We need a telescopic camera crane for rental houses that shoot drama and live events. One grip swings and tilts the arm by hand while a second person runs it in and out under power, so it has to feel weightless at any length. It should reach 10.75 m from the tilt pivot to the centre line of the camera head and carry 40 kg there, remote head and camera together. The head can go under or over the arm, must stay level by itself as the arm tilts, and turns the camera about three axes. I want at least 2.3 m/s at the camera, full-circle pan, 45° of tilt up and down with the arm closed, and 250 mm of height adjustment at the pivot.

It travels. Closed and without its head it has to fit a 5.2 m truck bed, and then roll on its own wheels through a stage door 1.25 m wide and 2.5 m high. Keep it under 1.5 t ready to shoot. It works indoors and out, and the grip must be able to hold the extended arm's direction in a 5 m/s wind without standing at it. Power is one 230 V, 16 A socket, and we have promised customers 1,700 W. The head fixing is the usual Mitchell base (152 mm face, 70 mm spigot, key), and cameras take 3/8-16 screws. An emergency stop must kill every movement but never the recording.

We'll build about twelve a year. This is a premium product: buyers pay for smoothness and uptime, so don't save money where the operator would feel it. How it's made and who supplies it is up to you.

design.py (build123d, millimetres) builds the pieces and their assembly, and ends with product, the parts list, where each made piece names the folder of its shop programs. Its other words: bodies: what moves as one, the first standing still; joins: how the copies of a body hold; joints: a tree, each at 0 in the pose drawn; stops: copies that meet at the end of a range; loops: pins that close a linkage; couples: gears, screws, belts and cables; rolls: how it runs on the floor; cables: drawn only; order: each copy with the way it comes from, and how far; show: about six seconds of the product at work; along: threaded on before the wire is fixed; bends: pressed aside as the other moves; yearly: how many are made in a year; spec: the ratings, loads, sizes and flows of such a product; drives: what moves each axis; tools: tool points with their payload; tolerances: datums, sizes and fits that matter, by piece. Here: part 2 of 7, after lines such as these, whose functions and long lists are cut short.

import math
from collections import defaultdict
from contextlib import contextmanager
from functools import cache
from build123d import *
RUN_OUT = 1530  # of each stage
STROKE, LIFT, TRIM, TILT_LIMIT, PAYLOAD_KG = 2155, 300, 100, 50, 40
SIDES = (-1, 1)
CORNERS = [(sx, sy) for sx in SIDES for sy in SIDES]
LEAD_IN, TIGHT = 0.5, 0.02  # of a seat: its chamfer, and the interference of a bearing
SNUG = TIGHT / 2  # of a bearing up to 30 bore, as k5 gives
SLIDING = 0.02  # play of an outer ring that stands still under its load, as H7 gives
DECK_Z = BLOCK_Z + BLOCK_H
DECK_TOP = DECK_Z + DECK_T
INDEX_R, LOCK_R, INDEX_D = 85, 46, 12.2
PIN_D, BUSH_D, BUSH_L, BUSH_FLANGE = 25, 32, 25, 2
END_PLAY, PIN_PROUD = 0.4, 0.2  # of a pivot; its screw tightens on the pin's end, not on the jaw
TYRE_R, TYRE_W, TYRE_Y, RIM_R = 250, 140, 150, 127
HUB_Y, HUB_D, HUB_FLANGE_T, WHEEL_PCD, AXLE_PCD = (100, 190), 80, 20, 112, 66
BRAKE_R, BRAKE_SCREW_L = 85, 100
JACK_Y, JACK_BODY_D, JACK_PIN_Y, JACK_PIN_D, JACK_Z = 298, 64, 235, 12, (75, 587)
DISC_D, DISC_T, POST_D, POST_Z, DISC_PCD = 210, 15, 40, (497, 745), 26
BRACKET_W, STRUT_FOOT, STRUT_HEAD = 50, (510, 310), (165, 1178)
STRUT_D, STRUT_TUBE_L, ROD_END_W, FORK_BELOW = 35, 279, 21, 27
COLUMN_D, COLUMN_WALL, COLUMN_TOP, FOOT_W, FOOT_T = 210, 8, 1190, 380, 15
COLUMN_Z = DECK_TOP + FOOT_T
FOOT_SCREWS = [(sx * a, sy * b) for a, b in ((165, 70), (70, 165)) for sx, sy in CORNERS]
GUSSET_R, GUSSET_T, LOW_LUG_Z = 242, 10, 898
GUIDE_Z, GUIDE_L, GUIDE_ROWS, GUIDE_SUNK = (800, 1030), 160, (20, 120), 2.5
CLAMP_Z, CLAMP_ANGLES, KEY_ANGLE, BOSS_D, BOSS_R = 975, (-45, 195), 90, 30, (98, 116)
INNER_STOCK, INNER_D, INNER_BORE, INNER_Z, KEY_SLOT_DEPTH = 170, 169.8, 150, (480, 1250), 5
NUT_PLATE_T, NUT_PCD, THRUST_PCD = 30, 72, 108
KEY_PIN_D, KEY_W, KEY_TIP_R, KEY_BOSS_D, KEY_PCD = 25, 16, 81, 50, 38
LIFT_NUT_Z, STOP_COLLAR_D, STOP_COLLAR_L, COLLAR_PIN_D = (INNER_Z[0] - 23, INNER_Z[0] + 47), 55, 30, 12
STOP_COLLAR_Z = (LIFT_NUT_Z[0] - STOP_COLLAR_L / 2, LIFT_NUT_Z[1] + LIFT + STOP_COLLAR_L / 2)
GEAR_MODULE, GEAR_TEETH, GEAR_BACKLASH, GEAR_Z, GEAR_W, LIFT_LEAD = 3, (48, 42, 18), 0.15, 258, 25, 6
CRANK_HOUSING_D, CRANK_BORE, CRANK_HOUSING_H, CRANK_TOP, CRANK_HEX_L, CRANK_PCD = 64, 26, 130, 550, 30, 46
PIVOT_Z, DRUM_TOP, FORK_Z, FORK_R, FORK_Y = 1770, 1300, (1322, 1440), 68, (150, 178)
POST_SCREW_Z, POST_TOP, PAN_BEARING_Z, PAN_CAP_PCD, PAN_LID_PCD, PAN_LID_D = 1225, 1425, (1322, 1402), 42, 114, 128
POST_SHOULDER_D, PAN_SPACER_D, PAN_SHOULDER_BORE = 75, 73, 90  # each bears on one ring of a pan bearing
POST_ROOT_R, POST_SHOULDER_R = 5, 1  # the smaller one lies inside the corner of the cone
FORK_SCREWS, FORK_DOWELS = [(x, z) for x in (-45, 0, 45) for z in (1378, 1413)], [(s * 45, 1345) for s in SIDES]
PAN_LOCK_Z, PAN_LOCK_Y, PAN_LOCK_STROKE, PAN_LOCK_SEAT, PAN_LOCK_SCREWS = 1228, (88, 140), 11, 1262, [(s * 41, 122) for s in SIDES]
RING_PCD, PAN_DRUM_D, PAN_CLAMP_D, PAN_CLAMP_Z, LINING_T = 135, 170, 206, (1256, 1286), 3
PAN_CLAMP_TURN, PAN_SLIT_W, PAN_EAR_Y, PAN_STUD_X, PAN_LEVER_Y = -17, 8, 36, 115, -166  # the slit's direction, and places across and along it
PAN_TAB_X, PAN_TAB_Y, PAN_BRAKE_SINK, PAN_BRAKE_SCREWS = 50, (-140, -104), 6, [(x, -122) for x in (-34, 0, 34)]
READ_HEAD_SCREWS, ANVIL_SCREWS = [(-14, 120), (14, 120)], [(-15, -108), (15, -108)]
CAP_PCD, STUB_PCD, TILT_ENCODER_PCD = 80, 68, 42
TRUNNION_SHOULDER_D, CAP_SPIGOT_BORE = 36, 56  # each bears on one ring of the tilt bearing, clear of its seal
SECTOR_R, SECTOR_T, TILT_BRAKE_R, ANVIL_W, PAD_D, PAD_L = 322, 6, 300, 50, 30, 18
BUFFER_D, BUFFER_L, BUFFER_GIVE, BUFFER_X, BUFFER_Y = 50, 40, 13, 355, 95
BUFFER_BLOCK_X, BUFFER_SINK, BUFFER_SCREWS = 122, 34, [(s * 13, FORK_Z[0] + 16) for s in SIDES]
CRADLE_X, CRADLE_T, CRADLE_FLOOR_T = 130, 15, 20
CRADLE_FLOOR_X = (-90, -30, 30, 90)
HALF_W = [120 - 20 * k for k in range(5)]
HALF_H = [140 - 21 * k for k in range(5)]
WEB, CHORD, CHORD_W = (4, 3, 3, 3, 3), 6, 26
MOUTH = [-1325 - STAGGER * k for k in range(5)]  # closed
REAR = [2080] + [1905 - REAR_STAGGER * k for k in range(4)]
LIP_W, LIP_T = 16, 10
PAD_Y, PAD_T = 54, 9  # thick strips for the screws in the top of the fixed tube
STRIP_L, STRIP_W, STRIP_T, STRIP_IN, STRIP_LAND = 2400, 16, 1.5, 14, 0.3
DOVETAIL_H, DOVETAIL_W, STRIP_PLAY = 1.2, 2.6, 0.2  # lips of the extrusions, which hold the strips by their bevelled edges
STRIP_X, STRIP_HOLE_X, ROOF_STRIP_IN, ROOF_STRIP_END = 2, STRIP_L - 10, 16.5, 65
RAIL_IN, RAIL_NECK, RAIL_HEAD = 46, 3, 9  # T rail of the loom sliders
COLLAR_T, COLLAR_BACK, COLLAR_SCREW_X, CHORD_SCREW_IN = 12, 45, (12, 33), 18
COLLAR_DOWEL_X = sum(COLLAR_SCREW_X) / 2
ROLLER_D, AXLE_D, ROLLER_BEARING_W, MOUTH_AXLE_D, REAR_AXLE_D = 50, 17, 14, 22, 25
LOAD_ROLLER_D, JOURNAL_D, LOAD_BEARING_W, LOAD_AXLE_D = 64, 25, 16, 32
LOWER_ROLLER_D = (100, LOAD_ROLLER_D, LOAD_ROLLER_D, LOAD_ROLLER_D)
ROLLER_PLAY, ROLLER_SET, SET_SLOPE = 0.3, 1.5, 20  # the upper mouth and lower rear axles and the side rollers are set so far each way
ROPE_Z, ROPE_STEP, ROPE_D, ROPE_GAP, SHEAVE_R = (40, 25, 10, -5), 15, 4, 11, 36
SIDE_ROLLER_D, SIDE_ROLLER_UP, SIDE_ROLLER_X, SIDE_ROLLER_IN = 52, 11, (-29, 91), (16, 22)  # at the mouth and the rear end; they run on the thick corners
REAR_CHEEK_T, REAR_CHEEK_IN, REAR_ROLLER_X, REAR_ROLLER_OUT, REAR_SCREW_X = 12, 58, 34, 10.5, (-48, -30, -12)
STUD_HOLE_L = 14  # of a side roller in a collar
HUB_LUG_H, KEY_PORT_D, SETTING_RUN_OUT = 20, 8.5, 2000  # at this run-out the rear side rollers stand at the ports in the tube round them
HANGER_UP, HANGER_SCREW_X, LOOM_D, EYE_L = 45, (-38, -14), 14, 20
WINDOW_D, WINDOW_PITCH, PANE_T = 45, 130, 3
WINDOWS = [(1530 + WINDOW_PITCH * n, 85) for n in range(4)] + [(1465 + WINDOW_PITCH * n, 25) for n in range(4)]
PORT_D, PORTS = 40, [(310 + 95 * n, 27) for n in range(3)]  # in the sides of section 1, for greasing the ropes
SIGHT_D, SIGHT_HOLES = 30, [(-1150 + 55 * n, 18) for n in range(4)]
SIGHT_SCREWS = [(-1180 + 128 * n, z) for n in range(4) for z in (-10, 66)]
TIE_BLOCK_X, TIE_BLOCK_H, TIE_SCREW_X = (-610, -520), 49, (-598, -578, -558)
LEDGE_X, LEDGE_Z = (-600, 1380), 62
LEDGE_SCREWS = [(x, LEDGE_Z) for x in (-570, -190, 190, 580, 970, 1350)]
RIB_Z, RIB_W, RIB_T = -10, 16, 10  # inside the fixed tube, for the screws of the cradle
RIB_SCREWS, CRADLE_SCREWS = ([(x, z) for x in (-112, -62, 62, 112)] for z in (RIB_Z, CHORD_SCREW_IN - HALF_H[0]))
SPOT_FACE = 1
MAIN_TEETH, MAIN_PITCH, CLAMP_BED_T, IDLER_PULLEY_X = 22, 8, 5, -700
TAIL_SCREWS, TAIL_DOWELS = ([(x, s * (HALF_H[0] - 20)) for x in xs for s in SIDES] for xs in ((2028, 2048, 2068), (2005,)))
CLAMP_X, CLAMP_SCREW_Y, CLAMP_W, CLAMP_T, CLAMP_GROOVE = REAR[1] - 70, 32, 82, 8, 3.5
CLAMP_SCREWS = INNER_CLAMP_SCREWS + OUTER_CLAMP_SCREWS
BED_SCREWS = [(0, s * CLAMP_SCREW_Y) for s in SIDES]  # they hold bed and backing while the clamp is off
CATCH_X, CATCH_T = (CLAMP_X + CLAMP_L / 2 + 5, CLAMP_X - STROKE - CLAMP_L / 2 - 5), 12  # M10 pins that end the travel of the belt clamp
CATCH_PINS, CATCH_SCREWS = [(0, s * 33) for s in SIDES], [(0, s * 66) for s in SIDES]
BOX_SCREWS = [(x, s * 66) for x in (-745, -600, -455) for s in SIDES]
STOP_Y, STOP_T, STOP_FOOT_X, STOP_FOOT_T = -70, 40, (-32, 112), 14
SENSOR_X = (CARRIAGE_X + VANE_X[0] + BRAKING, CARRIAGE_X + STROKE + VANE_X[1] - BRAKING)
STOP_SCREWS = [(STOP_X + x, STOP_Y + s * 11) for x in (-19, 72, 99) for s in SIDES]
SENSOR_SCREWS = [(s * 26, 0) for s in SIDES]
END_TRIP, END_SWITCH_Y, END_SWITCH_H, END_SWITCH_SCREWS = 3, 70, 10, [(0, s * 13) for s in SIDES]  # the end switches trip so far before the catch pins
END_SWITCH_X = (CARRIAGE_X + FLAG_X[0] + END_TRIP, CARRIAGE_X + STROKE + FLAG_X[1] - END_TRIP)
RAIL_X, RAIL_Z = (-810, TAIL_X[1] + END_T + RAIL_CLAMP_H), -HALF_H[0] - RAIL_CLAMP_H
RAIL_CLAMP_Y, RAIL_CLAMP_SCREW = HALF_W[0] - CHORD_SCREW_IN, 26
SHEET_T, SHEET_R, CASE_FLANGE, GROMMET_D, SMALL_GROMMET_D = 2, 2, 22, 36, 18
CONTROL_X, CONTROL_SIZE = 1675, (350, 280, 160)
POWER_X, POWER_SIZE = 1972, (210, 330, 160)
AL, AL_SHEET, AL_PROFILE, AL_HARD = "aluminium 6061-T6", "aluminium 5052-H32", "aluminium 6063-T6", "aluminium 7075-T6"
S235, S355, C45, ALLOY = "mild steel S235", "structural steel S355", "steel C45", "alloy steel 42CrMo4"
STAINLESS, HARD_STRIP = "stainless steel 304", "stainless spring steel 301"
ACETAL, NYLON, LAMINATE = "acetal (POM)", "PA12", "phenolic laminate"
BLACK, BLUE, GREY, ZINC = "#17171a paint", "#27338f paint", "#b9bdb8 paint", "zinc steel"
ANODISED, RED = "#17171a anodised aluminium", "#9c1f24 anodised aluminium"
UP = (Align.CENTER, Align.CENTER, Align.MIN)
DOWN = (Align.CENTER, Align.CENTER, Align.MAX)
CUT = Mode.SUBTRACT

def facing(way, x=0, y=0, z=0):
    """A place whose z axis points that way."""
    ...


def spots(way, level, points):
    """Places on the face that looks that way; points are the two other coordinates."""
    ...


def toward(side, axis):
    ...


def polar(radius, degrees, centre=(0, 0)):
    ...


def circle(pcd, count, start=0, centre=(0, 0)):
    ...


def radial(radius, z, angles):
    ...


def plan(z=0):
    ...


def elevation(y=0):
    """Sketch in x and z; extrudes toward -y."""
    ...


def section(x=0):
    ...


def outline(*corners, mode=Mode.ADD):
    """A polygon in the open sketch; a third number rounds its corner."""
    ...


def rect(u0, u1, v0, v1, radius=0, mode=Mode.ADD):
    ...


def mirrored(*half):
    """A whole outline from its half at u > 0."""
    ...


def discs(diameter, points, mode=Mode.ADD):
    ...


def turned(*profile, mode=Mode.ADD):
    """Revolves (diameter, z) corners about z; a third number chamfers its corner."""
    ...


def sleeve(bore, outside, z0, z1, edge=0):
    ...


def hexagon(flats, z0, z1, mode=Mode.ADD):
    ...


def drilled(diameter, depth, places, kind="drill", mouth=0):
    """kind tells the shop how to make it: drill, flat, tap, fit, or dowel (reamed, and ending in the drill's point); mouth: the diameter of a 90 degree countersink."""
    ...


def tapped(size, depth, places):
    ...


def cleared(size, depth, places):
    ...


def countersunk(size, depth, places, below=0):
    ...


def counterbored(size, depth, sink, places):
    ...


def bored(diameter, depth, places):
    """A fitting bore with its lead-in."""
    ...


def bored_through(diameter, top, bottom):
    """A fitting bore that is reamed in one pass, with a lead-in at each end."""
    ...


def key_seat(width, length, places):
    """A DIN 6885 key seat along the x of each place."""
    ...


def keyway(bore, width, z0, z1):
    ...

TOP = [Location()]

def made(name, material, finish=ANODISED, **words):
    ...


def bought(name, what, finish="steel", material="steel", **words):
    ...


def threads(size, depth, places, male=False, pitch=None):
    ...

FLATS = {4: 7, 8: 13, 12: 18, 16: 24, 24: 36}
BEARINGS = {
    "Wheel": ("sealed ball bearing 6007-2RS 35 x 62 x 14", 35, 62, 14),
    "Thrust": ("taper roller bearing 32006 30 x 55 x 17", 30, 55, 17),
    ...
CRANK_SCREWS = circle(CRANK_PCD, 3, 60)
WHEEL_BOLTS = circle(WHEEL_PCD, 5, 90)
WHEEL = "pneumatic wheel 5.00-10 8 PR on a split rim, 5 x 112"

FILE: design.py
@bought("Rim", WHEEL, BLACK, "aluminium", grams=4200)
def make_rim():
    d = 2 * RIM_R
    with BuildPart() as p:
        turned((HUB_D + 0.4, 0), (d - 10, 0), (d - 10, -58), (d + 24, -58), (d + 24, -52), (d, -52), (d, 52), (d + 24, 52), (d + 24, 58), (d - 10, 58),
               (d - 10, 22), (d - 50, 5), (HUB_D + 0.4, 5))
        cleared(12, 5, spots("+Z", 5, WHEEL_BOLTS))
        with BuildSketch(plan(5)):
            with Locations(*circle(180, 8)):
                RegularPolygon(7.5, 6)
        extrude(amount=6)
        with Locations((*polar(RIM_R - 20, 22.5), 6)):
            Cylinder(4, 48, align=UP)  # valve
    return p.part


@bought("Tyre", WHEEL, "black rubber", "rubber", grams=6500)
def make_tyre():
    w, bead = TYRE_W / 2, RIM_R
    with BuildPart() as p:
        with BuildSketch(Plane.XZ):
            outline((bead, -52), (bead + 13, -52), (bead + 45, -w, 40), (TYRE_R, -w, 45), (TYRE_R, w, 45), (bead + 45, w, 40), (bead + 13, 52), (bead, 52),
                    (bead, 42), (bead + 15, 42), (bead + 47, w - 9, 30), (TYRE_R - 14, w - 9, 34), (TYRE_R - 14, 9 - w, 34), (bead + 47, 9 - w, 30), (bead + 15, -42), (bead, -42))
            for z in (-20, 0, 20):
                rect(TYRE_R - 5, TYRE_R + 1, z - 2.5, z + 2.5, mode=CUT)
        revolve(axis=Axis.Z)
    return p.part


@bought("Wheel brake", "adjustable clamping lever M16 x 100 with brass thrust pad", "black plastic", threads=threads(16, BRAKE_SCREW_L - 6, TOP, male=True))
def make_wheel_brake():
    with BuildPart() as p:
        turned((0, -BRAKE_SCREW_L), (12, -BRAKE_SCREW_L), (12, 6 - BRAKE_SCREW_L), (16, 6 - BRAKE_SCREW_L), (16, 0), (30, 0), (30, 46, 3), (0, 46))
        with BuildSketch(plan(32)):
            outline((0, -11), (108, -8, 7), (108, 8, 7), (0, 11))
        extrude(amount=11)
    return p.part


JACK_HOLE = [facing("-Y", 0, -JACK_BODY_D / 2, JACK_Y)]


@made("Jack body", C45, BLACK, threads=threads(24, JACK_BODY_D, JACK_HOLE))
def make_jack_body():
    z0, r = HUB_Y[1] + 10, JACK_BODY_D / 2
    with BuildPart() as p:
        turned((30, z0, LEAD_IN), (JACK_BODY_D, z0, 1), (JACK_BODY_D, 330, 3), (44, 330), (44, 332, LEAD_IN), (0, 332), (0, 272), (30, 272))
        drilled(24, JACK_BODY_D, JACK_HOLE, "tap", mouth=26)
        drilled(JACK_PIN_D, JACK_BODY_D, [facing("+X", r, 0, JACK_PIN_Y)], "fit")  # a cross pin keeps the jack upright
    return p.part


JACK_L, JACK_HEX, JACK_HEX_L = JACK_Z[1] - JACK_Z[0], 17, 25  # 19.6 across corners, the hexagon passes the 20.75 core of the M24 threads


@bought("Jack spindle", "levelling spindle M24 x 490 with foot and 17 hexagon", ZINC, threads=threads(24, JACK_L - 52, [Pos(0, 0, JACK_L - JACK_HEX_L)], male=True))
def make_jack_spindle():
    with BuildPart() as p:
        turned((0, 0), (48, 0), (48, 8), (20, 22), (20, 27), (24, 27), (24, JACK_L - JACK_HEX_L), (0, JACK_L - JACK_HEX_L))
        hexagon(JACK_HEX, JACK_L - JACK_HEX_L, JACK_L)
    return p.part


@bought("Jack lock nut", "long nut DIN 6334 M24", ZINC, threads=threads(24, 72, TOP))
def make_jack_lock_nut():
    with BuildPart() as p:
        hexagon(FLATS[24], -72, 0)
        Hole(12)
    return p.part


POST_L, POST_SOCKET = POST_Z[1] - POST_Z[0], JACK_Z[1] - POST_Z[0]
DISC_SCREWS = circle(DISC_PCD, 3)


@made("Jack post", AL)
def make_jack_post():
    with BuildPart() as p:
        turned((24.5, 0, LEAD_IN), (POST_D, 0, 2), (POST_D, POST_L, LEAD_IN), (0, POST_L), (0, POST_SOCKET), (24.5, POST_SOCKET))
        tapped(8, POST_D / 2, [facing("+Y", 0, POST_D / 2, POST_SOCKET - 12)])
        tapped(6, 16, spots("+Z", POST_L, DISC_SCREWS))
    return p.part


@made("Jack disc", AL, RED)
def make_jack_disc():
    with BuildPart() as p:
        turned((0, 0), (DISC_D - 30, 0), (DISC_D, 6), (DISC_D, DISC_T, 3), (0, DISC_T))
        countersunk(6, DISC_T, spots("+Z", DISC_T, DISC_SCREWS))
    return p.part


# ---------------------------------------------------------------- Column
THRUST_SCREWS = circle(THRUST_PCD, 4)
GUIDE_ANGLES, HEAD_ANGLES, POST_ANGLES = range(0, 360, 45), range(30, 390, 60), range(0, 360, 60)
COLUMN_BORE = COLUMN_D - 2 * COLUMN_WALL
GUIDE_D = COLUMN_BORE + 0.6  # honed seat of the bushes


@made("Column foot", S355, BLACK)
def make_column_foot():
    with BuildPart() as p:
        with BuildSketch():
            RectangleRounded(FOOT_W, FOOT_W, 25)
            Circle(40.2, mode=CUT)
        extrude(amount=FOOT_T)
        cleared(12, FOOT_T, spots("+Z", FOOT_T, FOOT_SCREWS))
        cleared(8, FOOT_T, spots("+Z", FOOT_T, THRUST_SCREWS))
    return p.part


@made("Outer column", S355, BLACK)
def make_outer_column():
    r = COLUMN_D / 2
    with BuildPart() as p:
        sleeve(COLUMN_BORE, COLUMN_D, COLUMN_Z, COLUMN_TOP)
        turned((0, GUIDE_Z[0]), (GUIDE_D, GUIDE_Z[0]), (GUIDE_D, COLUMN_TOP), (0, COLUMN_TOP), mode=CUT)
        countersunk(5, 10, [at for z in GUIDE_Z for row in GUIDE_ROWS for at in radial(r, z + row, GUIDE_ANGLES) if guide_screwed(at)], GUIDE_SUNK)
        drilled(BOSS_D, 12, radial(r, CLAMP_Z, CLAMP_ANGLES))
        drilled(KEY_BOSS_D, 14, radial(r, CLAMP_Z, [KEY_ANGLE]))
    return p.part


@made("Column boss", S355, BLACK)
def make_column_boss():
    length = BOSS_R[1] - BOSS_R[0]
    with BuildPart() as p:
        sleeve(0, BOSS_D - 0.1, -length, 0, LEAD_IN)
        tapped(16, length, TOP)
    return p.part


KEY_SCREWS = circle(KEY_PCD, 2, 90)


@made("Key boss", S355, BLACK)
def make_key_boss():
    length = BOSS_R[1] - BOSS_R[0]
    with BuildPart() as p:
        sleeve(KEY_PIN_D, KEY_BOSS_D - 0.1, -length, 0, LEAD_IN)
        tapped(6, length, spots("+Z", 0, KEY_SCREWS))
    return p.part


def guide_screwed(at):
    """The strut lugs take the place of the screws on the centre line."""
    return abs(at.position.Y) > 1


@made("Gusset", S355, BLACK)
def make_gusset():
    r = COLUMN_D / 2
    with BuildPart() as p:
        with BuildSketch(elevation()):
            outline((r + 12, 0), (GUSSET_R, 0), (GUSSET_R, 175, 60), (r + 8, 395), (r, 395), (r, 12))
            for x, z, d in ((185, 165, 76), (142, 280, 44), (190, 62, 50), (135, 75, 30)):
                discs(d, [(x, z)], CUT)
        extrude(amount=GUSSET_T / 2, both=True)
    return p.part


def lug(reach, height, pin_x):
    with BuildPart() as p:
        with BuildSketch():
            rect(90, reach, -BRACKET_W / 2, BRACKET_W / 2, 6)
            Circle(COLUMN_D / 2, mode=CUT)
            rect(COLUMN_D / 2 + 8, reach + 20, -ROD_END_W / 2 - 0.1, ROD_END_W / 2 + 0.1, 9, CUT)
        extrude(amount=height / 2, both=True)
        drilled(16.5, BRACKET_W / 2, [facing("-Y", pin_x, -BRACKET_W / 2)])
        tapped(16, BRACKET_W / 2, [facing("+Y", pin_x, BRACKET_W / 2)])
    return p.part


@made("Strut lug", S355, BLACK)
def make_strut_lug():
    return lug(200, 50, STRUT_HEAD[0])


@made("Strap lug", S355, BLACK)
def make_strap_lug():
    return lug(150, 36, 133)


@made("Guide bush", ACETAL, "black plastic")
def make_guide_bush():
    with BuildPart() as p:
        sleeve(INNER_D + 0.2, GUIDE_D - 0.2, 0, GUIDE_L, 1)
        tapped(5, 14, [at for row in GUIDE_ROWS for at in radial(GUIDE_D / 2, row, GUIDE_ANGLES) if guide_screwed(at)])
    return p.part


@made("Inner column", S355, "blackened steel")
def make_inner_column():
    (z0, z1), r = INNER_Z, INNER_D / 2
    with BuildPart() as p:
        sleeve(INNER_BORE, INNER_D, z0, z1)
        with BuildSketch(elevation(r)):
            with Locations((0, CLAMP_Z - LIFT / 2)):
                SlotCenterToCenter(LIFT + KEY_PIN_D, KEY_W + 0.2, rotation=90)  # key slot; the key stays clear of its ends
        extrude(amount=KEY_SLOT_DEPTH, mode=CUT)
        countersunk(8, 12, radial(r, z0 + NUT_PLATE_T / 2, HEAD_ANGLES) + radial(r, POST_SCREW_Z, POST_ANGLES), SUNK_BELOW)
        drilled(INDEX_D, 12, radial(r, PAN_LOCK_Z, HEAD_ANGLES))  # for the pan lock
    return p.part


KEY_TIP, KEY_TONGUE_L = KEY_TIP_R - BOSS_R[1], 6


@made("Key pin", ALLOY, "blackened steel")
def make_key_pin():
    """Its tongue runs in the column's slot and takes the pan brake's torque."""
    d = KEY_PIN_D - 0.04
    with BuildPart() as p:
        turned((0, KEY_TIP), (d, KEY_TIP, LEAD_IN), (d, 0), (KEY_BOSS_D, 0), (KEY_BOSS_D, 6, LEAD_IN), (0, 6))
        with BuildSketch(plan(KEY_TIP)):
            for s in SIDES:
                rect(s * KEY_W / 2, s * d, -d, d)
        extrude(amount=KEY_TONGUE_L, mode=CUT)
        cleared(6, 6, spots("+Z", 6, KEY_SCREWS))
    return p.part


CLAMP_SCREW_L, SUNK_BELOW = 35, 0.6


@bought("Column clamp", "hexagon thrust screw M16 x 35 with brass pad", threads=threads(16, CLAMP_SCREW_L - 4, TOP, male=True))
def make_column_clamp():
    with BuildPart() as p:
        turned((0, -CLAMP_SCREW_L), (12, -CLAMP_SCREW_L), (12, 4 - CLAMP_SCREW_L), (16, 4 - CLAMP_SCREW_L), (16, 0), (0, 0))
        hexagon(FLATS[16], 0, 10)
    return p.part


@made("Nut plate", S355, "blackened steel")
def make_nut_plate():
    with BuildPart() as p:
        turned((55, -8, LEAD_IN), (INNER_D - 1, -8, 1), (INNER_D - 1, 0), (INNER_BORE - 0.3, 0), (INNER_BORE - 0.3, NUT_PLATE_T, 1), (55, NUT_PLATE_T, LEAD_IN))
        tapped(8, 18, radial(INNER_BORE / 2, NUT_PLATE_T / 2, HEAD_ANGLES) + spots("-Z", -8, circle(NUT_PCD, 4)))
    return p.part


LIFT_SET = "lead screw Tr36 x 6 with machined end, two cross holes and bronze flange nut"
THRUST_Z = (300, 375)
LIFT_KEY = facing("+X", 15, 0, GEAR_Z + 18) * Rot(0, 0, 90)


@bought("Lift screw", LIFT_SET, threads=threads(12, 30, [facing("-Z", 0, 0, GEAR_Z + 0.5)]))
def make_lift_screw():
    with BuildPart() as p:
        turned((0, GEAR_Z + 0.5), (30, GEAR_Z + 0.5, 1), (30, THRUST_Z[0]), (30 + SNUG, THRUST_Z[0]), (30 + SNUG, THRUST_Z[1]), (35.9, THRUST_Z[1]), (35.9, 880, 2), (0, 880))  # thread
        key_seat(8, 28, [LIFT_KEY])
        drilled(COLLAR_PIN_D, 36, spots("+Y", 18, [(0, z) for z in STOP_COLLAR_Z]), "fit")
        tapped(12, 30, [facing("-Z", 0, 0, GEAR_Z + 0.5)])
    return p.part


@bought("Lift nut", LIFT_SET, "bronze", "phosphor bronze")
def make_lift_nut():
    with BuildPart() as p:
        turned((36, -15), (90, -15), (90, 0), (54.9, 0), (54.9, 55, 1), (36, 55))
        cleared(8, 15, spots("+Z", 0, circle(NUT_PCD, 4)))
    return p.part

@made("Stop collar", C45, "blackened steel")
def make_stop_collar():
    """Pinned to the lift screw: at each end of the lift one meets the nut and stalls the crank."""
    with BuildPart() as p:
        sleeve(36, STOP_COLLAR_D, -STOP_COLLAR_L / 2, STOP_COLLAR_L / 2, LEAD_IN)
        drilled(COLLAR_PIN_D, STOP_COLLAR_D, [facing("+Y", 0, STOP_COLLAR_D / 2)], "fit")
    return p.part


@made("Thrust housing", C45, "blackened steel")
def make_thrust_housing():
    (z0, z1), seat = THRUST_Z, 55 - TIGHT
    with BuildPart() as p:
        turned((seat, z0, LEAD_IN), (80, z0, 1), (80, COLUMN_Z), (130, COLUMN_Z, LEAD_IN), (130, COLUMN_Z + 15, 1), (80, COLUMN_Z + 15), (80, z1, 1),
               (seat, z1, LEAD_IN), (seat, z1 - 17), (48, z1 - 17), (48, z0 + 13), (seat, z0 + 13))
        tapped(8, 15, spots("-Z", COLUMN_Z, THRUST_SCREWS))
    return p.part


def spacer(bore, outside, length):
    with BuildPart() as p:
        sleeve(bore + 0.1, outside, 0, length, 0.3)
    return p.part


@made("Screw spacer", C45, "steel")
def make_screw_spacer():
    """Between the inner rings, so that the wheel's screw clamps them without loading the balls; faced to 0.05 of end play."""
    return spacer(30, 37, THRUST_Z[1] - THRUST_Z[0] - BEARINGS["Pivot"][3] - BEARINGS["Thrust"][3])


def spur_teeth(count):
    """Involute teeth of 20 degrees in the open sketch, a tooth on +x."""
    m, angle = GEAR_MODULE, math.radians(20)
    pitch = m * count / 2
    base, tip, root = pitch * math.cos(angle), pitch + m, pitch - 1.25 * m
    involute = lambda a: math.tan(a) - a
    half = lambda r: math.degrees((math.pi * m / 2 - GEAR_BACKLASH) / (2 * pitch) + involute(angle) - involute(math.acos(min(base / r, 1))))
    heel = root + 0.25 * m
    start = max(base, heel + 0.1)
    radii = [start + (tip - start) * (n / 5) ** 1.5 for n in range(6)]
    foot, step, edges = half(start) + math.degrees(0.2 * m / root), 360 / count, []
    for n in range(count):
        for s in SIDES:
            edges.append(Edge.make_spline([Vector(polar(r, n * step + s * half(r))) for r in radii]))
            flank = [polar(r, n * step + s * half(start)) for r in (start, heel)] + [polar(root, n * step + s * foot)]
            edges += [Edge.make_line(a, b) for a, b in zip(flank, flank[1:])]
        edges.append(Edge.make_three_point_arc(*[polar(tip, n * step + s * half(tip)) for s in (-1, 0, 1)]))
        edges.append(Edge.make_three_point_arc(*[polar(root, n * step + a) for a in (foot, step / 2, step - foot)]))
    add(Face(Wire.combine(edges)[0]))


def spur_gear(count, bore, hub=0, hub_length=0, key_width=0):
    with BuildPart() as p:
        with BuildSketch():
            spur_teeth(count)
        extrude(amount=GEAR_W, dir=(0, 0, 1))
        if hub:
            sleeve(0, hub, GEAR_W, GEAR_W + hub_length)
        bored(bore, GEAR_W + hub_length, [facing("+Z", 0, 0, GEAR_W + hub_length), facing("-Z")])
        if key_width:
            keyway(bore, key_width, 0, GEAR_W + hub_length)
    return p.part


@made("Lift wheel", C45, "steel")
def make_lift_wheel():
    return spur_gear(GEAR_TEETH[0], 30, 42, THRUST_Z[0] - GEAR_Z - GEAR_W, 8)


@made("Lift idler", C45, "steel")
def make_lift_idler():
    return spur_gear(GEAR_TEETH[1], 26)


@made("Lift pinion", C45, "steel")
def make_lift_pinion():
    return spur_gear(GEAR_TEETH[2], 20, 30, DECK_TOP - BUSH_FLANGE - END_PLAY - GEAR_Z - GEAR_W, 6)


IDLER_STUD_L = 35


@bought("Idler stud", "shoulder screw 20 x 35, M16 x 19", "blackened steel", threads=threads(16, 19, [Pos(0, 0, -IDLER_STUD_L)], male=True))
def make_idler_stud():
    with BuildPart() as p:
        turned((0, -IDLER_STUD_L - 19), (16, -IDLER_STUD_L - 19), (16, -IDLER_STUD_L), (19.96, -IDLER_STUD_L), (19.96, 0), (30, 0), (30, 14), (0, 14))
        hexagon(10, 6, 14, CUT)
    return p.part


@made("Idler spacer", "phosphor bronze", "bronze")
def make_idler_spacer():
    with BuildPart() as p:
        sleeve(20.1, 35, 0, DECK_Z - GEAR_Z - GEAR_W, LEAD_IN)
    return p.part


@made("Crank housing", AL)
def make_crank_housing():
    with BuildPart() as p:
        sleeve(CRANK_BORE, CRANK_HOUSING_D, 0, CRANK_HOUSING_H, LEAD_IN)
        tapped(6, 18, spots("-Z", 0, CRANK_SCREWS))
    return p.part


CRANK_KEY = facing("+X", 10, 0, GEAR_Z + 24) * Rot(0, 0, 90)


@made("Crank shaft", C45, ZINC)
def make_crank_shaft():
    collar = DECK_TOP + CRANK_HOUSING_H + BUSH_FLANGE
    with BuildPart() as p:
        turned((0, GEAR_Z), (19.96, GEAR_Z, 1), (19.96, collar), (28, collar), (28, CRANK_TOP - CRANK_HEX_L), (0, CRANK_TOP - CRANK_HEX_L))
        hexagon(24, CRANK_TOP - CRANK_HEX_L, CRANK_TOP)  # for a 24 mm socket
        key_seat(6, 40, [CRANK_KEY])
        tapped(8, 22, [facing("-Z", 0, 0, GEAR_Z)])  # the washer tightens on the shaft and leaves it its end play
    return p.part


@made("Strut bar", AL)
def make_strut_bar():
    with BuildPart() as p:
        Cylinder(STRUT_D / 2, STRUT_TUBE_L, align=UP)
        tapped(16, 45, [facing("-Z"), facing("+Z", 0, 0, STRUT_TUBE_L)])
    return p.part


@bought("Rod end", "rod end 16 with M16 shank", threads=threads(16, 40, [Pos(0, 0, 66)], male=True))
def make_rod_end():
    with BuildPart() as p:
        sleeve(0, 16, 14, 66)
        with Locations(facing("+Y")):
            Cylinder(21, 16.5)
            Cylinder(11, ROD_END_W)
            Hole(8)
    return p.part


# ---------------------------------------------------------------- Fulcrum
PAN_CAP_SCREWS, PAN_LID_SCREWS, RING_SCREWS = circle(PAN_CAP_PCD, 3), circle(PAN_LID_PCD, 4, 45), circle(RING_PCD, 4, 45)
CAP_SCREWS, STUB_SCREWS, TILT_ENCODER_SCREWS = circle(CAP_PCD, 6), circle(STUB_PCD, 6), circle(TILT_ENCODER_PCD, 2, 90)
TILT_BRAKE_Z = PIVOT_Z - TILT_BRAKE_R
CRADLE_Y = HALF_W[0] + CRADLE_T
PAN_POST_D, PAN_SEAT_D, PAN_BEARING_W = BEARINGS["Pan"][1:]
POST_FILLETS = (POST_SHOULDER_D, DRUM_TOP, POST_ROOT_R), (PAN_POST_D + TIGHT, FORK_Z[0], POST_SHOULDER_R)  # diameter, height and radius
TRUNNION_D, TILT_SEAT_D, TILT_BEARING_W = BEARINGS["Tilt"][1:]
CAP_SPIGOT_L = FORK_Y[1] - FORK_Y[0] - TILT_BEARING_W  # the bearing lies flush with the plate's inner face


@made("Pan post", ALLOY, "blackened steel")
def make_pan_post():
    z0, z1, step = INNER_Z[1] - 45, INNER_Z[1], FORK_Z[0] + PAN_BEARING_W  # the upper cone is a slip fit
    with BuildPart() as p:
        turned((110, z0, 1), (INNER_BORE - 0.3, z0, 1), (INNER_BORE - 0.3, z1), (PAN_DRUM_D, z1, LEAD_IN), (PAN_DRUM_D, DRUM_TOP, 1),
               (POST_SHOULDER_D, DRUM_TOP), (POST_SHOULDER_D, FORK_Z[0]), (PAN_POST_D + TIGHT, FORK_Z[0]), (PAN_POST_D + TIGHT, step),
               (PAN_POST_D - TIGHT, step + 1), (PAN_POST_D - TIGHT, POST_TOP - 0.5, 1), (0, POST_TOP - 0.5), (0, z1 + 10), (110, z1 + 10))
        for _, z, radius in POST_FILLETS:
            fillet(p.edges().filter_by(GeomType.CIRCLE).filter_by_position(Axis.Z, z - 0.1, z + 0.1).sort_by(SortBy.RADIUS)[0], radius)
        tapped(8, 20, radial(INNER_BORE / 2, POST_SCREW_Z, POST_ANGLES))
        tapped(8, 22, spots("+Z", POST_TOP - 0.5, PAN_CAP_SCREWS))
        tapped(5, 12, spots("+Z", DRUM_TOP, RING_SCREWS))
    return p.part


@made("Pan spacer", C45, "steel")
def make_pan_spacer():
    """The cap clamps both cones on it; its length is faced to give 0.02 of preload."""
    return spacer(PAN_POST_D, PAN_SPACER_D, PAN_BEARING_Z[1] - PAN_BEARING_Z[0] - PAN_BEARING_W)


PAN_ENCODER = "magnetic ring encoder 200 mm with read head, 5 V 0.1 A, SSI"


@bought("Pan scale", PAN_ENCODER, "steel", "aluminium")
def make_pan_scale():
    with BuildPart() as p:
        sleeve(110, 200, 0, 8)
        countersunk(5, 8, spots("+Z", 8, RING_SCREWS))
    return p.part


@bought("Pan read head", PAN_ENCODER, "black plastic", "aluminium", grams=60)
def make_pan_read_head():
    with BuildPart() as p:
        with BuildSketch():
            rect(-22, 22, 100.8, 130, 2)
        extrude(amount=-24)
        cleared(4, 24, spots("+Z", 0, READ_HEAD_SCREWS))
    return p.part


@made("Fork base", AL_HARD)
def make_fork_base():
    (z0, z1), y = FORK_Z, FORK_Y[0]
    with BuildPart() as p:
        with BuildSketch(plan(z0)):
            Rectangle(2 * FORK_R, 2 * y)
        extrude(amount=z1 - z0)
        drilled(PAN_SHOULDER_BORE, (z1 - z0) / 2, [facing("-Z", 0, 0, z0), facing("+Z", 0, 0, z1)])
        bored(PAN_SEAT_D - TIGHT, PAN_BEARING_W, [facing("-Z", 0, 0, z0)])
        bored(PAN_SEAT_D - TIGHT, z1 - PAN_BEARING_Z[1], [facing("+Z", 0, 0, z1)])
        for s in SIDES:
            tapped(10, 26, spots(toward(s, "Y"), s * y, FORK_SCREWS))
            drilled(10, 15, spots(toward(s, "Y"), s * y, FORK_DOWELS), "dowel", 10 + 2 * LEAD_IN)
        tapped(10, 24, spots("-Z", z0, PAN_LOCK_SCREWS))
        tapped(4, 10, spots("+Z", z1, PAN_LID_SCREWS) + spots("-Z", z0, READ_HEAD_SCREWS))
        tapped(8, 18, spots("+Z", z1, ANVIL_SCREWS))
        tapped(10, 24, spots("-Z", z0, PAN_BRAKE_SCREWS))
        for s in SIDES:
            tapped(10, 24, spots(toward(s, "X"), s * FORK_R, [(sy * BUFFER_Y + u, z) for sy in SIDES for u, z in BUFFER_SCREWS]))
    return p.part


@made("Pan cap", C45, "blackened steel")
def make_pan_cap():
    with BuildPart() as p:
        sleeve(0, POST_SHOULDER_D, 0, 10, LEAD_IN)
        countersunk(8, 10, spots("+Z", 10, PAN_CAP_SCREWS))
    return p.part


@made("Pan lid", AL_SHEET)
def make_pan_lid():
    with BuildPart() as p:
        Cylinder(PAN_LID_D / 2, 2, align=UP)
        cleared(4, 2, spots("+Z", 2, PAN_LID_SCREWS))
    return p.part


TILT_LEVER_HOLE, PAD_SEAT = [facing("-Y", 0, -FORK_Y[1], TILT_BRAKE_Z)], PAD_D + 0.5
PAN_SLIT, PAN_CLAMP_H, PAN_EAR_T = Rot(0, 0, PAN_CLAMP_TURN), PAN_CLAMP_Z[1] - PAN_CLAMP_Z[0], PAN_EAR_Y - PAN_SLIT_W / 2


def on_pan_stud(way, y):
    return PAN_SLIT * facing(way, PAN_STUD_X, y, sum(PAN_CLAMP_Z) / 2)


def slit_ring(bore):
    Circle(bore / 2, mode=CUT)
    with Locations(PAN_SLIT):
        rect(0, PAN_CLAMP_D, -PAN_SLIT_W / 2, PAN_SLIT_W / 2, mode=CUT)


@made("Pan clamp", AL_HARD, threads=threads(12, PAN_EAR_T, [on_pan_stud("+Y", PAN_EAR_Y)]))
def make_pan_clamp():
    """A band brake round the post: 100 N on the lever draw it shut with 5 kN, and it holds some 550 N m."""
    r = PAN_CLAMP_D / 2
    with BuildPart() as p:
        with BuildSketch(plan(PAN_CLAMP_Z[0])) as ring:
            Circle(r)
            rect(-PAN_TAB_X, PAN_TAB_X, PAN_TAB_Y[0], 0, 4)
            with Locations(PAN_SLIT):
                rect(0, PAN_STUD_X + 16, -PAN_EAR_Y, PAN_EAR_Y, 3)
            fillet([v for v in ring.vertices() if math.isclose(math.hypot(v.X, v.Y), r, abs_tol=0.01)], 6)
            slit_ring(PAN_DRUM_D + 2 * LINING_T)
        extrude(amount=PAN_CLAMP_H)
        cleared(12, PAN_EAR_T, [on_pan_stud("-Y", -PAN_EAR_Y)])
        tapped(12, PAN_EAR_T, [on_pan_stud("+Y", PAN_EAR_Y)])
        counterbored(10, PAN_CLAMP_H, PAN_BRAKE_SINK, spots("-Z", PAN_CLAMP_Z[0], PAN_BRAKE_SCREWS))
    return p.part


@bought("Pan lining", "woven brake lining 30 x 3, for bonding", "#5a4030 plastic", LAMINATE)
def make_pan_lining():
    with BuildPart() as p:
        with BuildSketch(plan(PAN_CLAMP_Z[0])):
            Circle(PAN_DRUM_D / 2 + LINING_T - 0.05)
            slit_ring(PAN_DRUM_D)
        extrude(amount=PAN_CLAMP_H)
    return p.part


@made("Pan brake block", AL)
def make_pan_brake_block():
    """Ties the clamp to the fork."""
    with BuildPart() as p:
        with BuildSketch(plan(PAN_CLAMP_Z[1])):
            rect(-PAN_TAB_X, PAN_TAB_X, *PAN_TAB_Y, 4)
        extrude(amount=FORK_Z[0] - PAN_CLAMP_Z[1])
        cleared(10, FORK_Z[0] - PAN_CLAMP_Z[1], spots("+Z", FORK_Z[0], PAN_BRAKE_SCREWS))
    return p.part


LEVER_TUBE_D, LEVER_TUBE_WALL = 25, 6


@made("Lever tube", S235, "blackened steel")
def make_lever_tube():
    with BuildPart() as p:
        sleeve(LEVER_TUBE_D - 2 * LEVER_TUBE_WALL, LEVER_TUBE_D, 0, -PAN_LEVER_Y - PAN_EAR_Y)
    return p.part


PLUNGER = "index plunger M20 x 1.5, pin 12, with rest position"
PLUNGER_AT, PLUNGER_L = facing("+Y", 0, PAN_LOCK_Y[1], PAN_LOCK_Z), PAN_LOCK_Y[1] - PAN_LOCK_Y[0]


@made("Pan lock block", AL, threads=threads(20, PLUNGER_L, [PLUNGER_AT]))
def make_pan_lock_block():
    """Straddles the read head; its plunger parks the arm against wind."""
    (y0, y1), low, top = PAN_LOCK_Y, PAN_LOCK_Z - 17, FORK_Z[0]
    with BuildPart() as p:
        with BuildSketch(elevation(y1)):
            outline(*mirrored((24, low, 4), (24, PAN_LOCK_SEAT, 7), (56, PAN_LOCK_SEAT, 3), (56, top), (26, top), (26, DRUM_TOP - 10, 7)))
        extrude(amount=y1 - y0)
        with BuildSketch(plan(PAN_CLAMP_Z[0] - 4)):
            rect(-60, 60, y0, PAN_CLAMP_D / 2 + 2)  # room for the clamp and the scale
        extrude(amount=top - PAN_CLAMP_Z[0] + 4, mode=CUT)
        tapped(20, PLUNGER_L, [PLUNGER_AT])
        cleared(10, top - PAN_LOCK_SEAT, spots("+Z", top, PAN_LOCK_SCREWS))
    return p.part


@bought("Plunger body", PLUNGER, "blackened steel", threads=threads(20, PLUNGER_L, TOP, male=True))
def make_plunger_body():
    with BuildPart() as p:
        hexagon(24, 0, 8)
        sleeve(0, 20, -PLUNGER_L, 18)
        turned((0, -PLUNGER_L), (12.06, -PLUNGER_L), (12.06, -PAN_LOCK_STROKE), (15.1, -PAN_LOCK_STROKE), (15.1, 4), (8.1, 4), (8.1, 18), (0, 18), mode=CUT)
    return p.part


@bought("Plunger pin", PLUNGER, "black plastic")
def make_plunger_pin():
    tip, knob = -PLUNGER_L - 1, 19 + PAN_LOCK_STROKE
    with BuildPart() as p:
        turned((0, tip), (12, tip, 1), (12, 0), (15, 0), (15, 4), (8, 4), (8, knob), (18, knob), (18, knob + 12), (32, knob + 16), (32, knob + 26, 3), (0, knob + 26))
    return p.part


@made("Brake pad", LAMINATE, "#5a4030 plastic")
def make_brake_pad():
    with BuildPart() as p:
        sleeve(0, PAD_D, -PAD_L, 0, LEAD_IN)
    return p.part


@made("Anvil", AL)
def make_anvil():
    with BuildPart() as p:
        with BuildSketch(plan(FORK_Z[1])):
            rect(-ANVIL_W / 2, ANVIL_W / 2, 2 - CRADLE_Y, -75, 3)
        extrude(amount=TILT_BRAKE_Z + 20 - FORK_Z[1])
        drilled(PAD_SEAT, PAD_L - 2, [facing("-Y", 0, 2 - CRADLE_Y, TILT_BRAKE_Z)], "flat")
        counterbored(8, 50, 14, spots("+Z", TILT_BRAKE_Z + 20, ANVIL_SCREWS))
    return p.part


def fork_plate(brake):
    """Its outer face looks to -y."""
    inner, outer = -FORK_Y[0], -FORK_Y[1]
    with BuildPart() as p:
        with BuildSketch(elevation(inner)):
            rect(-FORK_R, FORK_R, FORK_Z[0], PIVOT_Z)
            discs(2 * FORK_R, [(0, PIVOT_Z)])
        extrude(amount=inner - outer)
        bored_through(TILT_SEAT_D + SLIDING, facing("-Y", 0, outer, PIVOT_Z), facing("+Y", 0, inner, PIVOT_Z))
        tapped(6, 16, spots("-Y", outer, [(x, PIVOT_Z + z) for x, z in CAP_SCREWS]))
        counterbored(10, inner - outer, 10, spots("-Y", outer, FORK_SCREWS))
        bored(10, inner - outer, spots("-Y", outer, FORK_DOWELS))
        if brake:
            tapped(12, inner - outer, TILT_LEVER_HOLE)
            drilled(PAD_SEAT, 10, [facing("+Y", 0, inner, TILT_BRAKE_Z)], "flat")
    return p.part


@made("Fork brake plate", AL_HARD, threads=threads(12, 18, TILT_LEVER_HOLE))
def make_fork_brake_plate():
    return fork_plate(brake=True)


@made("Fork plate", AL_HARD)
def make_fork_plate():
    return fork_plate(brake=False)


@made("Tilt cap", AL)
def make_tilt_cap():
    spigot = TILT_SEAT_D - 0.1
    with BuildPart() as p:
        turned((16, 0), (CAP_SPIGOT_BORE, 0), (CAP_SPIGOT_BORE, -CAP_SPIGOT_L), (spigot, -CAP_SPIGOT_L, LEAD_IN), (spigot, 0), (100, 0), (100, 6, 1), (16, 6))
        countersunk(6, 6, spots("+Z", 6, CAP_SCREWS))
        tapped(4, 6, spots("+Z", 6, TILT_ENCODER_SCREWS))
    return p.part


@made("Cap blank", AL_SHEET)
def make_cap_blank():
    with BuildPart() as p:
        Cylinder(29, 3, align=UP)
        cleared(4, 3, spots("+Z", 3, TILT_ENCODER_SCREWS))
    return p.part


TILT_ENCODER = "absolute magnetic angle encoder, 17 bit, 5 V 0.1 A, SSI"
TRUNNION_L = FORK_Y[1] - CAP_SPIGOT_L - CRADLE_Y
MAGNET_L = CAP_SPIGOT_L + 5.5  # it ends 0.5 short of the encoder


@bought("Tilt encoder", TILT_ENCODER, "black plastic", "aluminium", grams=70)
def make_tilt_encoder():
    with BuildPart() as p:
        turned((0, 0), (56, 0), (56, 3), (32, 3), (32, 20, 1), (0, 20))
        cleared(4, 3, spots("+Z", 3, TILT_ENCODER_SCREWS))
    return p.part


@bought("Tilt magnet", TILT_ENCODER, threads=threads(8, 10, TOP, male=True))
def make_tilt_magnet():
    with BuildPart() as p:
        turned((0, -10), (8, -10), (8, 0), (13, 0), (13, MAGNET_L), (0, MAGNET_L))
    return p.part


@made("Trunnion", ALLOY, "blackened steel")
def make_trunnion():
    shoulder, journal = TRUNNION_L - TILT_BEARING_W, TRUNNION_D + SNUG
    with BuildPart() as p:
        turned((0, -8), (39.97, -8, 1), (39.97, 0), (90, 0), (90, 10, 1), (TRUNNION_SHOULDER_D, 10), (TRUNNION_SHOULDER_D, shoulder), (journal, shoulder),
               (journal, TRUNNION_L, 1), (0, TRUNNION_L))
        countersunk(8, 10, spots("+Z", 10, STUB_SCREWS))
        tapped(8, 14, [Pos(0, 0, TRUNNION_L)])
    return p.part


CRADLE_FLOOR_Z = -HALF_H[0] - CRADLE_FLOOR_T / 2
CRADLE_FLOOR_SCREWS = [(x, CRADLE_FLOOR_Z) for x in CRADLE_FLOOR_X]


@made("Cradle plate", AL)
def make_cradle_plate():
    y = CRADLE_T / 2
    with BuildPart() as p:
        with BuildSketch(elevation()):
            outline(*mirrored((CRADLE_X - 18, -HALF_H[0] - CRADLE_FLOOR_T, 5), (CRADLE_X, -HALF_H[0], 10), (CRADLE_X, 48, 14)))
        extrude(amount=y, both=True)
        bored(40, CRADLE_T, [facing("-Y", 0, -y)])
        tapped(8, CRADLE_T, spots("-Y", -y, STUB_SCREWS))
        cleared(6, CRADLE_T, spots("-Y", -y, RIB_SCREWS))
        counterbored(6, CRADLE_T, SPOT_FACE, spots("-Y", -y, CRADLE_SCREWS))
        cleared(8, CRADLE_T, spots("-Y", -y, CRADLE_FLOOR_SCREWS))
    return p.part


@made("Cradle floor", AL)
def make_cradle_floor():
    with BuildPart() as p:
        with BuildSketch():
            Rectangle(2 * CRADLE_X - 40, 2 * HALF_W[0])
            RectangleRounded(150, 150, 25, mode=CUT)
        extrude(amount=CRADLE_FLOOR_T / 2, both=True)
        for s in SIDES:
            tapped(8, 22, spots(toward(s, "Y"), s * HALF_W[0], [(x, 0) for x in CRADLE_FLOOR_X]))
    return p.part


@made("Brake sector", STAINLESS, "steel")
def make_brake_sector():
    with BuildPart() as p:
        with BuildSketch(elevation()):
            Circle(SECTOR_R)
            rect(-SECTOR_R, SECTOR_R, -SECTOR_R, 2 - HALF_H[0], mode=Mode.INTERSECT)
        extrude(amount=SECTOR_T)
        cleared(8, SECTOR_T, spots("+Y", 0, CRADLE_FLOOR_SCREWS))
    return p.part


BUFFER_SEAT = Pos(0, 0, PIVOT_Z) * Rot(0, TILT_LIMIT, 0) * Pos(BUFFER_X, 0, BUFFER_GIVE - BUFFER_L - HALF_H[0])


@made("Buffer block", AL)
def make_buffer_block():
    """Its seat is parallel to the tube's underside at full tilt."""
    seat, slope = BUFFER_SEAT.position, math.tan(math.radians(TILT_LIMIT))
    ridge, eaves = (seat.Z + (seat.X - x) * slope for x in (FORK_R + 6, BUFFER_BLOCK_X))
    with BuildPart() as p:
        with BuildSketch(elevation()):
            outline((FORK_R, FORK_Z[0]), (BUFFER_BLOCK_X, FORK_Z[0], 3), (BUFFER_BLOCK_X, eaves, 3), (FORK_R + 6, ridge, 3), (FORK_R, ridge))
        extrude(amount=BUFFER_D / 2, both=True)
        counterbored(10, BUFFER_BLOCK_X - FORK_R, BUFFER_SINK, spots("+X", BUFFER_BLOCK_X, BUFFER_SCREWS))
        tapped(10, 24, [BUFFER_SEAT])
    return p.part


@bought("Tilt buffer", "polyurethane buffer 50 x 40, 80 Shore A, on a steel plate with M10 x 20 stud", "black rubber", "polyurethane rubber", grams=140,
        threads=threads(10, 20, TOP, male=True))
def make_tilt_buffer():
    with BuildPart() as p:
        turned((0, -20), (10, -20), (10, 0), (BUFFER_D, 0), (BUFFER_D, BUFFER_L, 3), (0, BUFFER_L))
    return p.part


# ---------------------------------------------------------------- Boom
def chord_screws(k, xs):
    return [(x, s * (HALF_H[k] - CHORD_SCREW_IN)) for x in xs for s in SIDES]


def collar_screws(k):
    return chord_screws(k, COLLAR_SCREW_X + ((70, 95) if k == 0 else ()))


def collar_dowels(k):
    return chord_screws(k, [COLLAR_DOWEL_X])


def lower_axle(k):
    r = LOWER_ROLLER_D[k] / 2
    return -r - 1, -HALF_H[k + 1] - STRIP_T - r


def upper_axle(k):
    return -ROLLER_D / 2 - 2, HALF_H[k + 1] + STRIP_T + ROLLER_D / 2


def rear_axles(k):
    """The lower one, and the upper one, which runs on strips under the outer tube's roof."""
    inside = HALF_H[k - 1] - CHORD
    return (REAR_ROLLER_X, ROLLER_PLAY + ROLLER_D / 2 - inside), (REAR_ROLLER_X, inside - STRIP_T - LOAD_ROLLER_D / 2)


def side_roller_seats(k):
    """Where the studs stand on the edges of the cheeks that guide section k: at the outer tube's mouth, and at its own rear end."""
    levels = SIDE_ROLLER_IN[0] - HALF_H[k], HALF_H[k - 1] - SIDE_ROLLER_IN[1]
    return [(x, z - SIDE_ROLLER_UP) for x, z in zip(SIDE_ROLLER_X, levels)]


def dovetail(y, z, up):
    """The two lips of a running strip in the open sketch."""
    foot = STRIP_W / 2 + STRIP_PLAY
    lip = [(foot, -2), (foot, STRIP_LAND), (foot + STRIP_LAND - DOVETAIL_H, DOVETAIL_H), (foot + DOVETAIL_W, DOVETAIL_H), (foot + DOVETAIL_W, -2)]
    for s in SIDES:
        outline(*[(y + s * u, z + up * v) for u, v in lip])


def roof_pegs(k, rear):
    """Set screws through the roof, whose tips stand in the holes of the strips beneath."""
    return [(rear - ROOF_STRIP_END - STRIP_L + STRIP_HOLE_X, s * (HALF_W[k] - ROOF_STRIP_IN)) for s in SIDES]


def tube_section(k):
    """The extrusion: thin webs between thick corners, which carry rollers and screws."""
    a, b, web = HALF_W[k], HALF_H[k], WEB[k]
    quarter = [(a - web, b - CHORD_W - 3), (a - CHORD, b - CHORD_W), (a - CHORD, b - CHORD, 1.5), (a - CHORD_W, b - CHORD), (a - CHORD_W - 3, b - web)]
    with BuildSketch(section()) as face:
        if k:
            RectangleRounded(2 * a, 2 * b, 6)
        else:
            outline(*mirrored((a, -b, 6), (a, b - LIP_T, 0.5), (a + LIP_W, b - LIP_T, 1), (a + LIP_W, b, 1)))
        if 0 < k < 4:
            y = RAIL_IN - a
            rect(y - RAIL_NECK / 2, y + RAIL_NECK / 2, b - 1, b + 4)
            rect(y - RAIL_HEAD / 2, y + RAIL_HEAD / 2, b + 3, b + 6, 0.5)
        rib = [(a - web, RIB_Z - RIB_W / 2), (a - RIB_T, RIB_Z - RIB_W / 2 + 1), (a - RIB_T, RIB_Z + RIB_W / 2 - 1), (a - web, RIB_Z + RIB_W / 2)]
        ceiling = quarter if k else [*rib, *quarter[:-1], (a - CHORD_W - 3, b - PAD_T), (PAD_Y, b - PAD_T), (PAD_Y - 5, b - web)]
        outline(*mirrored(*[(c[0], -c[1], *c[2:]) for c in quarter[::-1]], *ceiling), mode=CUT)
        for sy, sz in CORNERS:
            if k:
                dovetail(sy * (a - STRIP_IN), sz * b, sz)
            if k < 4 and sz > 0:
                dovetail(sy * (a - ROOF_STRIP_IN), b - CHORD, -1)
    return face.sketch


BOND_AT = (0, RAIL_CLAMP_Y)  # a screw of its own earths each lid and the tube


def case_screws(size):
    return [(sx * (size[0] / 2 - 35), sy * RAIL_CLAMP_Y) for sx, sy in CORNERS] + [BOND_AT]


FRONT_CLAMP_SCREWS = [(RAIL_X[0] + sx * RAIL_CLAMP_SCREW, sy * RAIL_CLAMP_Y) for sx, sy in CORNERS]
TIE_SCREWS = [(x, -RAIL_CLAMP_Y) for x in TIE_SCREW_X]
CLIP_X, LOOM_CLIP_X = (460, 780, 1100, 1400), (200, -200, -450, -680)  # cable clips under the tube

ACCESS_X, ACCESS_D, ACCESS_HOLES = CLAMP_X - RUN_OUT, 90, (-45, -15, 15, 45)  # the belt clamp of section 1 lifts out through this hatch, a row of hole-saw cuts
ACCESS_LID, ACCESS_SCREWS = (200, 140), [(sx * 85, sy * 62) for sx, sy in CORNERS]
TRIM_CLIP = facing("-Y", LEDGE_X[1] + 6, -HALF_W[0], RIB_Z) * Rot(0, 0, -90)


@made("Fixed tube", AL, BLACK)
def make_fixed_tube():
    a, b = HALF_W[0], HALF_H[0]
    cases = [(x + u, v) for x, size in ((CONTROL_X, CONTROL_SIZE), (POWER_X, POWER_SIZE)) for u, v in case_screws(size)]
    with BuildPart() as p:
        extrude(tube_section(0).moved(Pos(MOUTH[0], 0, 0)), REAR[0] - MOUTH[0], dir=(1, 0, 0))
        for s in SIDES:
            face = toward(s, "Y")
            drilled(WINDOW_D, CHORD, spots(face, s * a, WINDOWS))
            tapped(6, CHORD, spots(face, s * a, [(MOUTH[0] + x, z) for x, z in collar_screws(0)] + CRADLE_SCREWS))
            tapped(6, RIB_T, spots(face, s * a, RIB_SCREWS))
            cleared(8, CHORD, spots(face, s * a, TAIL_SCREWS))
            bored(6, CHORD, spots(face, s * a, [(MOUTH[0] + x, z) for x, z in collar_dowels(0)]))
            bored(8, CHORD, spots(face, s * a, TAIL_DOWELS))
            drilled(SIGHT_D, CHORD, spots(face, s * a, SIGHT_HOLES))
            tapped(4, RIB_T, spots(face, s * a, SIGHT_SCREWS + LEDGE_SCREWS * (s < 0)))
        drilled(84, CHORD, [facing("+Z", IDLER_PULLEY_X, 0, b)])  # the belt passes
        drilled(ACCESS_D, CHORD, spots("+Z", b, [(ACCESS_X + x, 0) for x in ACCESS_HOLES]))
        tapped(4, PAD_T, spots("+Z", b, [(ACCESS_X + x, y) for x, y in ACCESS_SCREWS] + [(x + u, END_SWITCH_Y + v) for x in END_SWITCH_X for u, v in END_SWITCH_SCREWS]))
        tapped(4, CHORD, spots("+Z", b, roof_pegs(0, REAR[0])))
        tapped(5, RIB_T, [TRIM_CLIP])
        for x in CATCH_X:
            cleared(10, CHORD, spots("+Z", b, [(x + u, v) for u, v in CATCH_PINS]))
        tapped(8, PAD_T, spots("+Z", b, STOP_SCREWS))
        tapped(6, PAD_T, spots("+Z", b, BOX_SCREWS + [(x + u, v) for x in CATCH_X for u, v in CATCH_SCREWS]))
        tapped(5, PAD_T, spots("+Z", b, [(x + u, STOP_Y + v) for x in SENSOR_X for u, v in SENSOR_SCREWS]))
        tapped(6, CHORD, spots("-Z", -b, FRONT_CLAMP_SCREWS + TIE_SCREWS + cases))
        tapped(5, CHORD, spots("-Z", -b, [(x, -RAIL_CLAMP_Y) for x in CLIP_X + LOOM_CLIP_X]))
    return p.part


@made("Access lid", AL_SHEET)
def make_access_lid():
    with BuildPart() as p:
        with BuildSketch():
            RectangleRounded(*ACCESS_LID, 10)
        extrude(amount=SHEET_T)
        cleared(4, SHEET_T, spots("+Z", SHEET_T, ACCESS_SCREWS))
    return p.part


@made("Window pane", "acrylic", "clear")
def make_window_pane():
    """Bonded flush into an opening of the tube; it keeps fingers from the sections that pass behind."""
    with BuildPart() as p:
        Cylinder(WINDOW_D / 2 - 0.1, PANE_T, align=DOWN)
    return p.part


@made("Sight cover", "acrylic", "clear")
def make_sight_cover():
    """The first retract rope is inspected through it."""
    (x0, z0), (x1, z1) = SIGHT_SCREWS[0], SIGHT_SCREWS[-1]
    with BuildPart() as p:
        with BuildSketch(elevation()):
            rect(x0 - 12, x1 + 12, z0 - 12, z1 + 12, 8)
        extrude(amount=PANE_T / 2, both=True)
        cleared(4, PANE_T, spots("-Y", -PANE_T / 2, SIGHT_SCREWS))
    return p.part


@bought("Port plug", "flat snap-in plug for a 40 hole in 3 mm sheet", "#0c0c0d plastic", "plastic")
def make_port_plug():
    d, wall = PORT_D, WEB[1]
    with BuildPart() as p:
        turned((d - 2.4, -wall - 2), (d - 0.4, -wall - 2), (d + 1, -wall), (d - 0.2, -wall), (d - 0.2, 0), (d + 5, 0), (d + 3, 0.8), (0, 0.8), (0, -0.4), (d - 2.4, -0.4))
    return p.part


def key_ports(k):
    """In roof and floor: one key turns the eccentric hub of the next section's side roller, another tightens its screw."""
    x = REAR[k + 1] + SIDE_ROLLER_X[1] - ROLLER_SET - SETTING_RUN_OUT - MOUTH[k]
    return [(x, s * (HALF_W[k + 1] - CHORD - REAR_CHEEK_T / 2)) for s in SIDES]


def moving_tube(k):
    """x from its front end."""
    a, b, length = HALF_W[k], HALF_H[k], REAR[k] - MOUTH[k]
    with BuildPart() as p:
        extrude(tube_section(k), length, dir=(1, 0, 0))
        for s in SIDES:
            tapped(4, CHORD, spots(toward(s, "Z"), s * b, [(STRIP_X + STRIP_HOLE_X, sy * (a - STRIP_IN)) for sy in SIDES]))
            if k < 4:
                drilled(KEY_PORT_D, CHORD, spots(toward(s, "Z"), s * b, key_ports(k)))
            tapped(6, CHORD, spots(toward(s, "Y"), s * a, collar_screws(k)))
            bored(6, CHORD, spots(toward(s, "Y"), s * a, collar_dowels(k)))
            countersunk(6, CHORD, spots(toward(s, "Y"), s * a, chord_screws(k, [length + x for x in REAR_SCREW_X])))
            if k == 1:
                drilled(PORT_D, WEB[k], spots(toward(s, "Y"), s * a, PORTS))
        if k < 4:
            tapped(4, CHORD, spots("+Z", b, roof_pegs(k, length)))
        if k == 1:
            for size, screws in ((6, CLAMP_SCREWS), (5, BED_SCREWS)):
                cleared(size, WEB[k], spots("+Z", b, [(CLAMP_X - MOUTH[k] + x, y) for x, y in screws]))
    return p.part


def roller_stud_hole(k, end):
    """For a side roller of section k, at the mouth (0) or at its rear end (1)."""
    x, z = side_roller_seats(k)[end]
    return [Pos(x - ROLLER_SET, 0, z)]


def collar_cheek(k):
    b, rope, (xl, zl), lug_r = HALF_H[k], ROPE_Z[k], lower_axle(k), LOWER_ROLLER_D[k] / 4 + 6
    back, top = (110, b - LIP_T - 1) if k == 0 else (COLLAR_BACK, b - 4)
    (_, zs), front, face = side_roller_seats(k + 1)[0], xl - lug_r, -COLLAR_T / 2
    with BuildPart() as p:
        with BuildSketch(elevation()):
            outline((back, top, 4), (-3, top, 2), (-3, b + 22, 14), (-48, b + 22, 16), (-48, rope + 18, 3), (-1, rope + 18, 2), (-1, zs, 3),
                    (front, zs, 6), (front, zl - lug_r, lug_r - 1), (xl + lug_r, zl - lug_r, lug_r - 1), (back, -b, 8))
            with Locations(upper_axle(k)):
                SlotCenterToCenter(2 * ROLLER_SET, 14.2, rotation=90, mode=CUT)
        extrude(amount=COLLAR_T / 2, both=True)
        bored(JOURNAL_D, COLLAR_T, spots("-Y", face, [lower_axle(k)]))
        bored(6, COLLAR_T, spots("-Y", face, collar_dowels(k)))
        cleared(6, COLLAR_T, spots("-Y", face, collar_screws(k)))
        tapped(6, COLLAR_T, spots("-Y", face, [(x, rope - ROPE_STEP) for x in COLLAR_SCREW_X]))
        tapped(5, COLLAR_T, spots("-Y", face, [(x, rope + HANGER_UP + 11) for x in HANGER_SCREW_X]))
        tapped(8, STUD_HOLE_L, roller_stud_hole(k + 1, 0))
    return p.part


SET_SCREW_X = REAR_ROLLER_X + 26
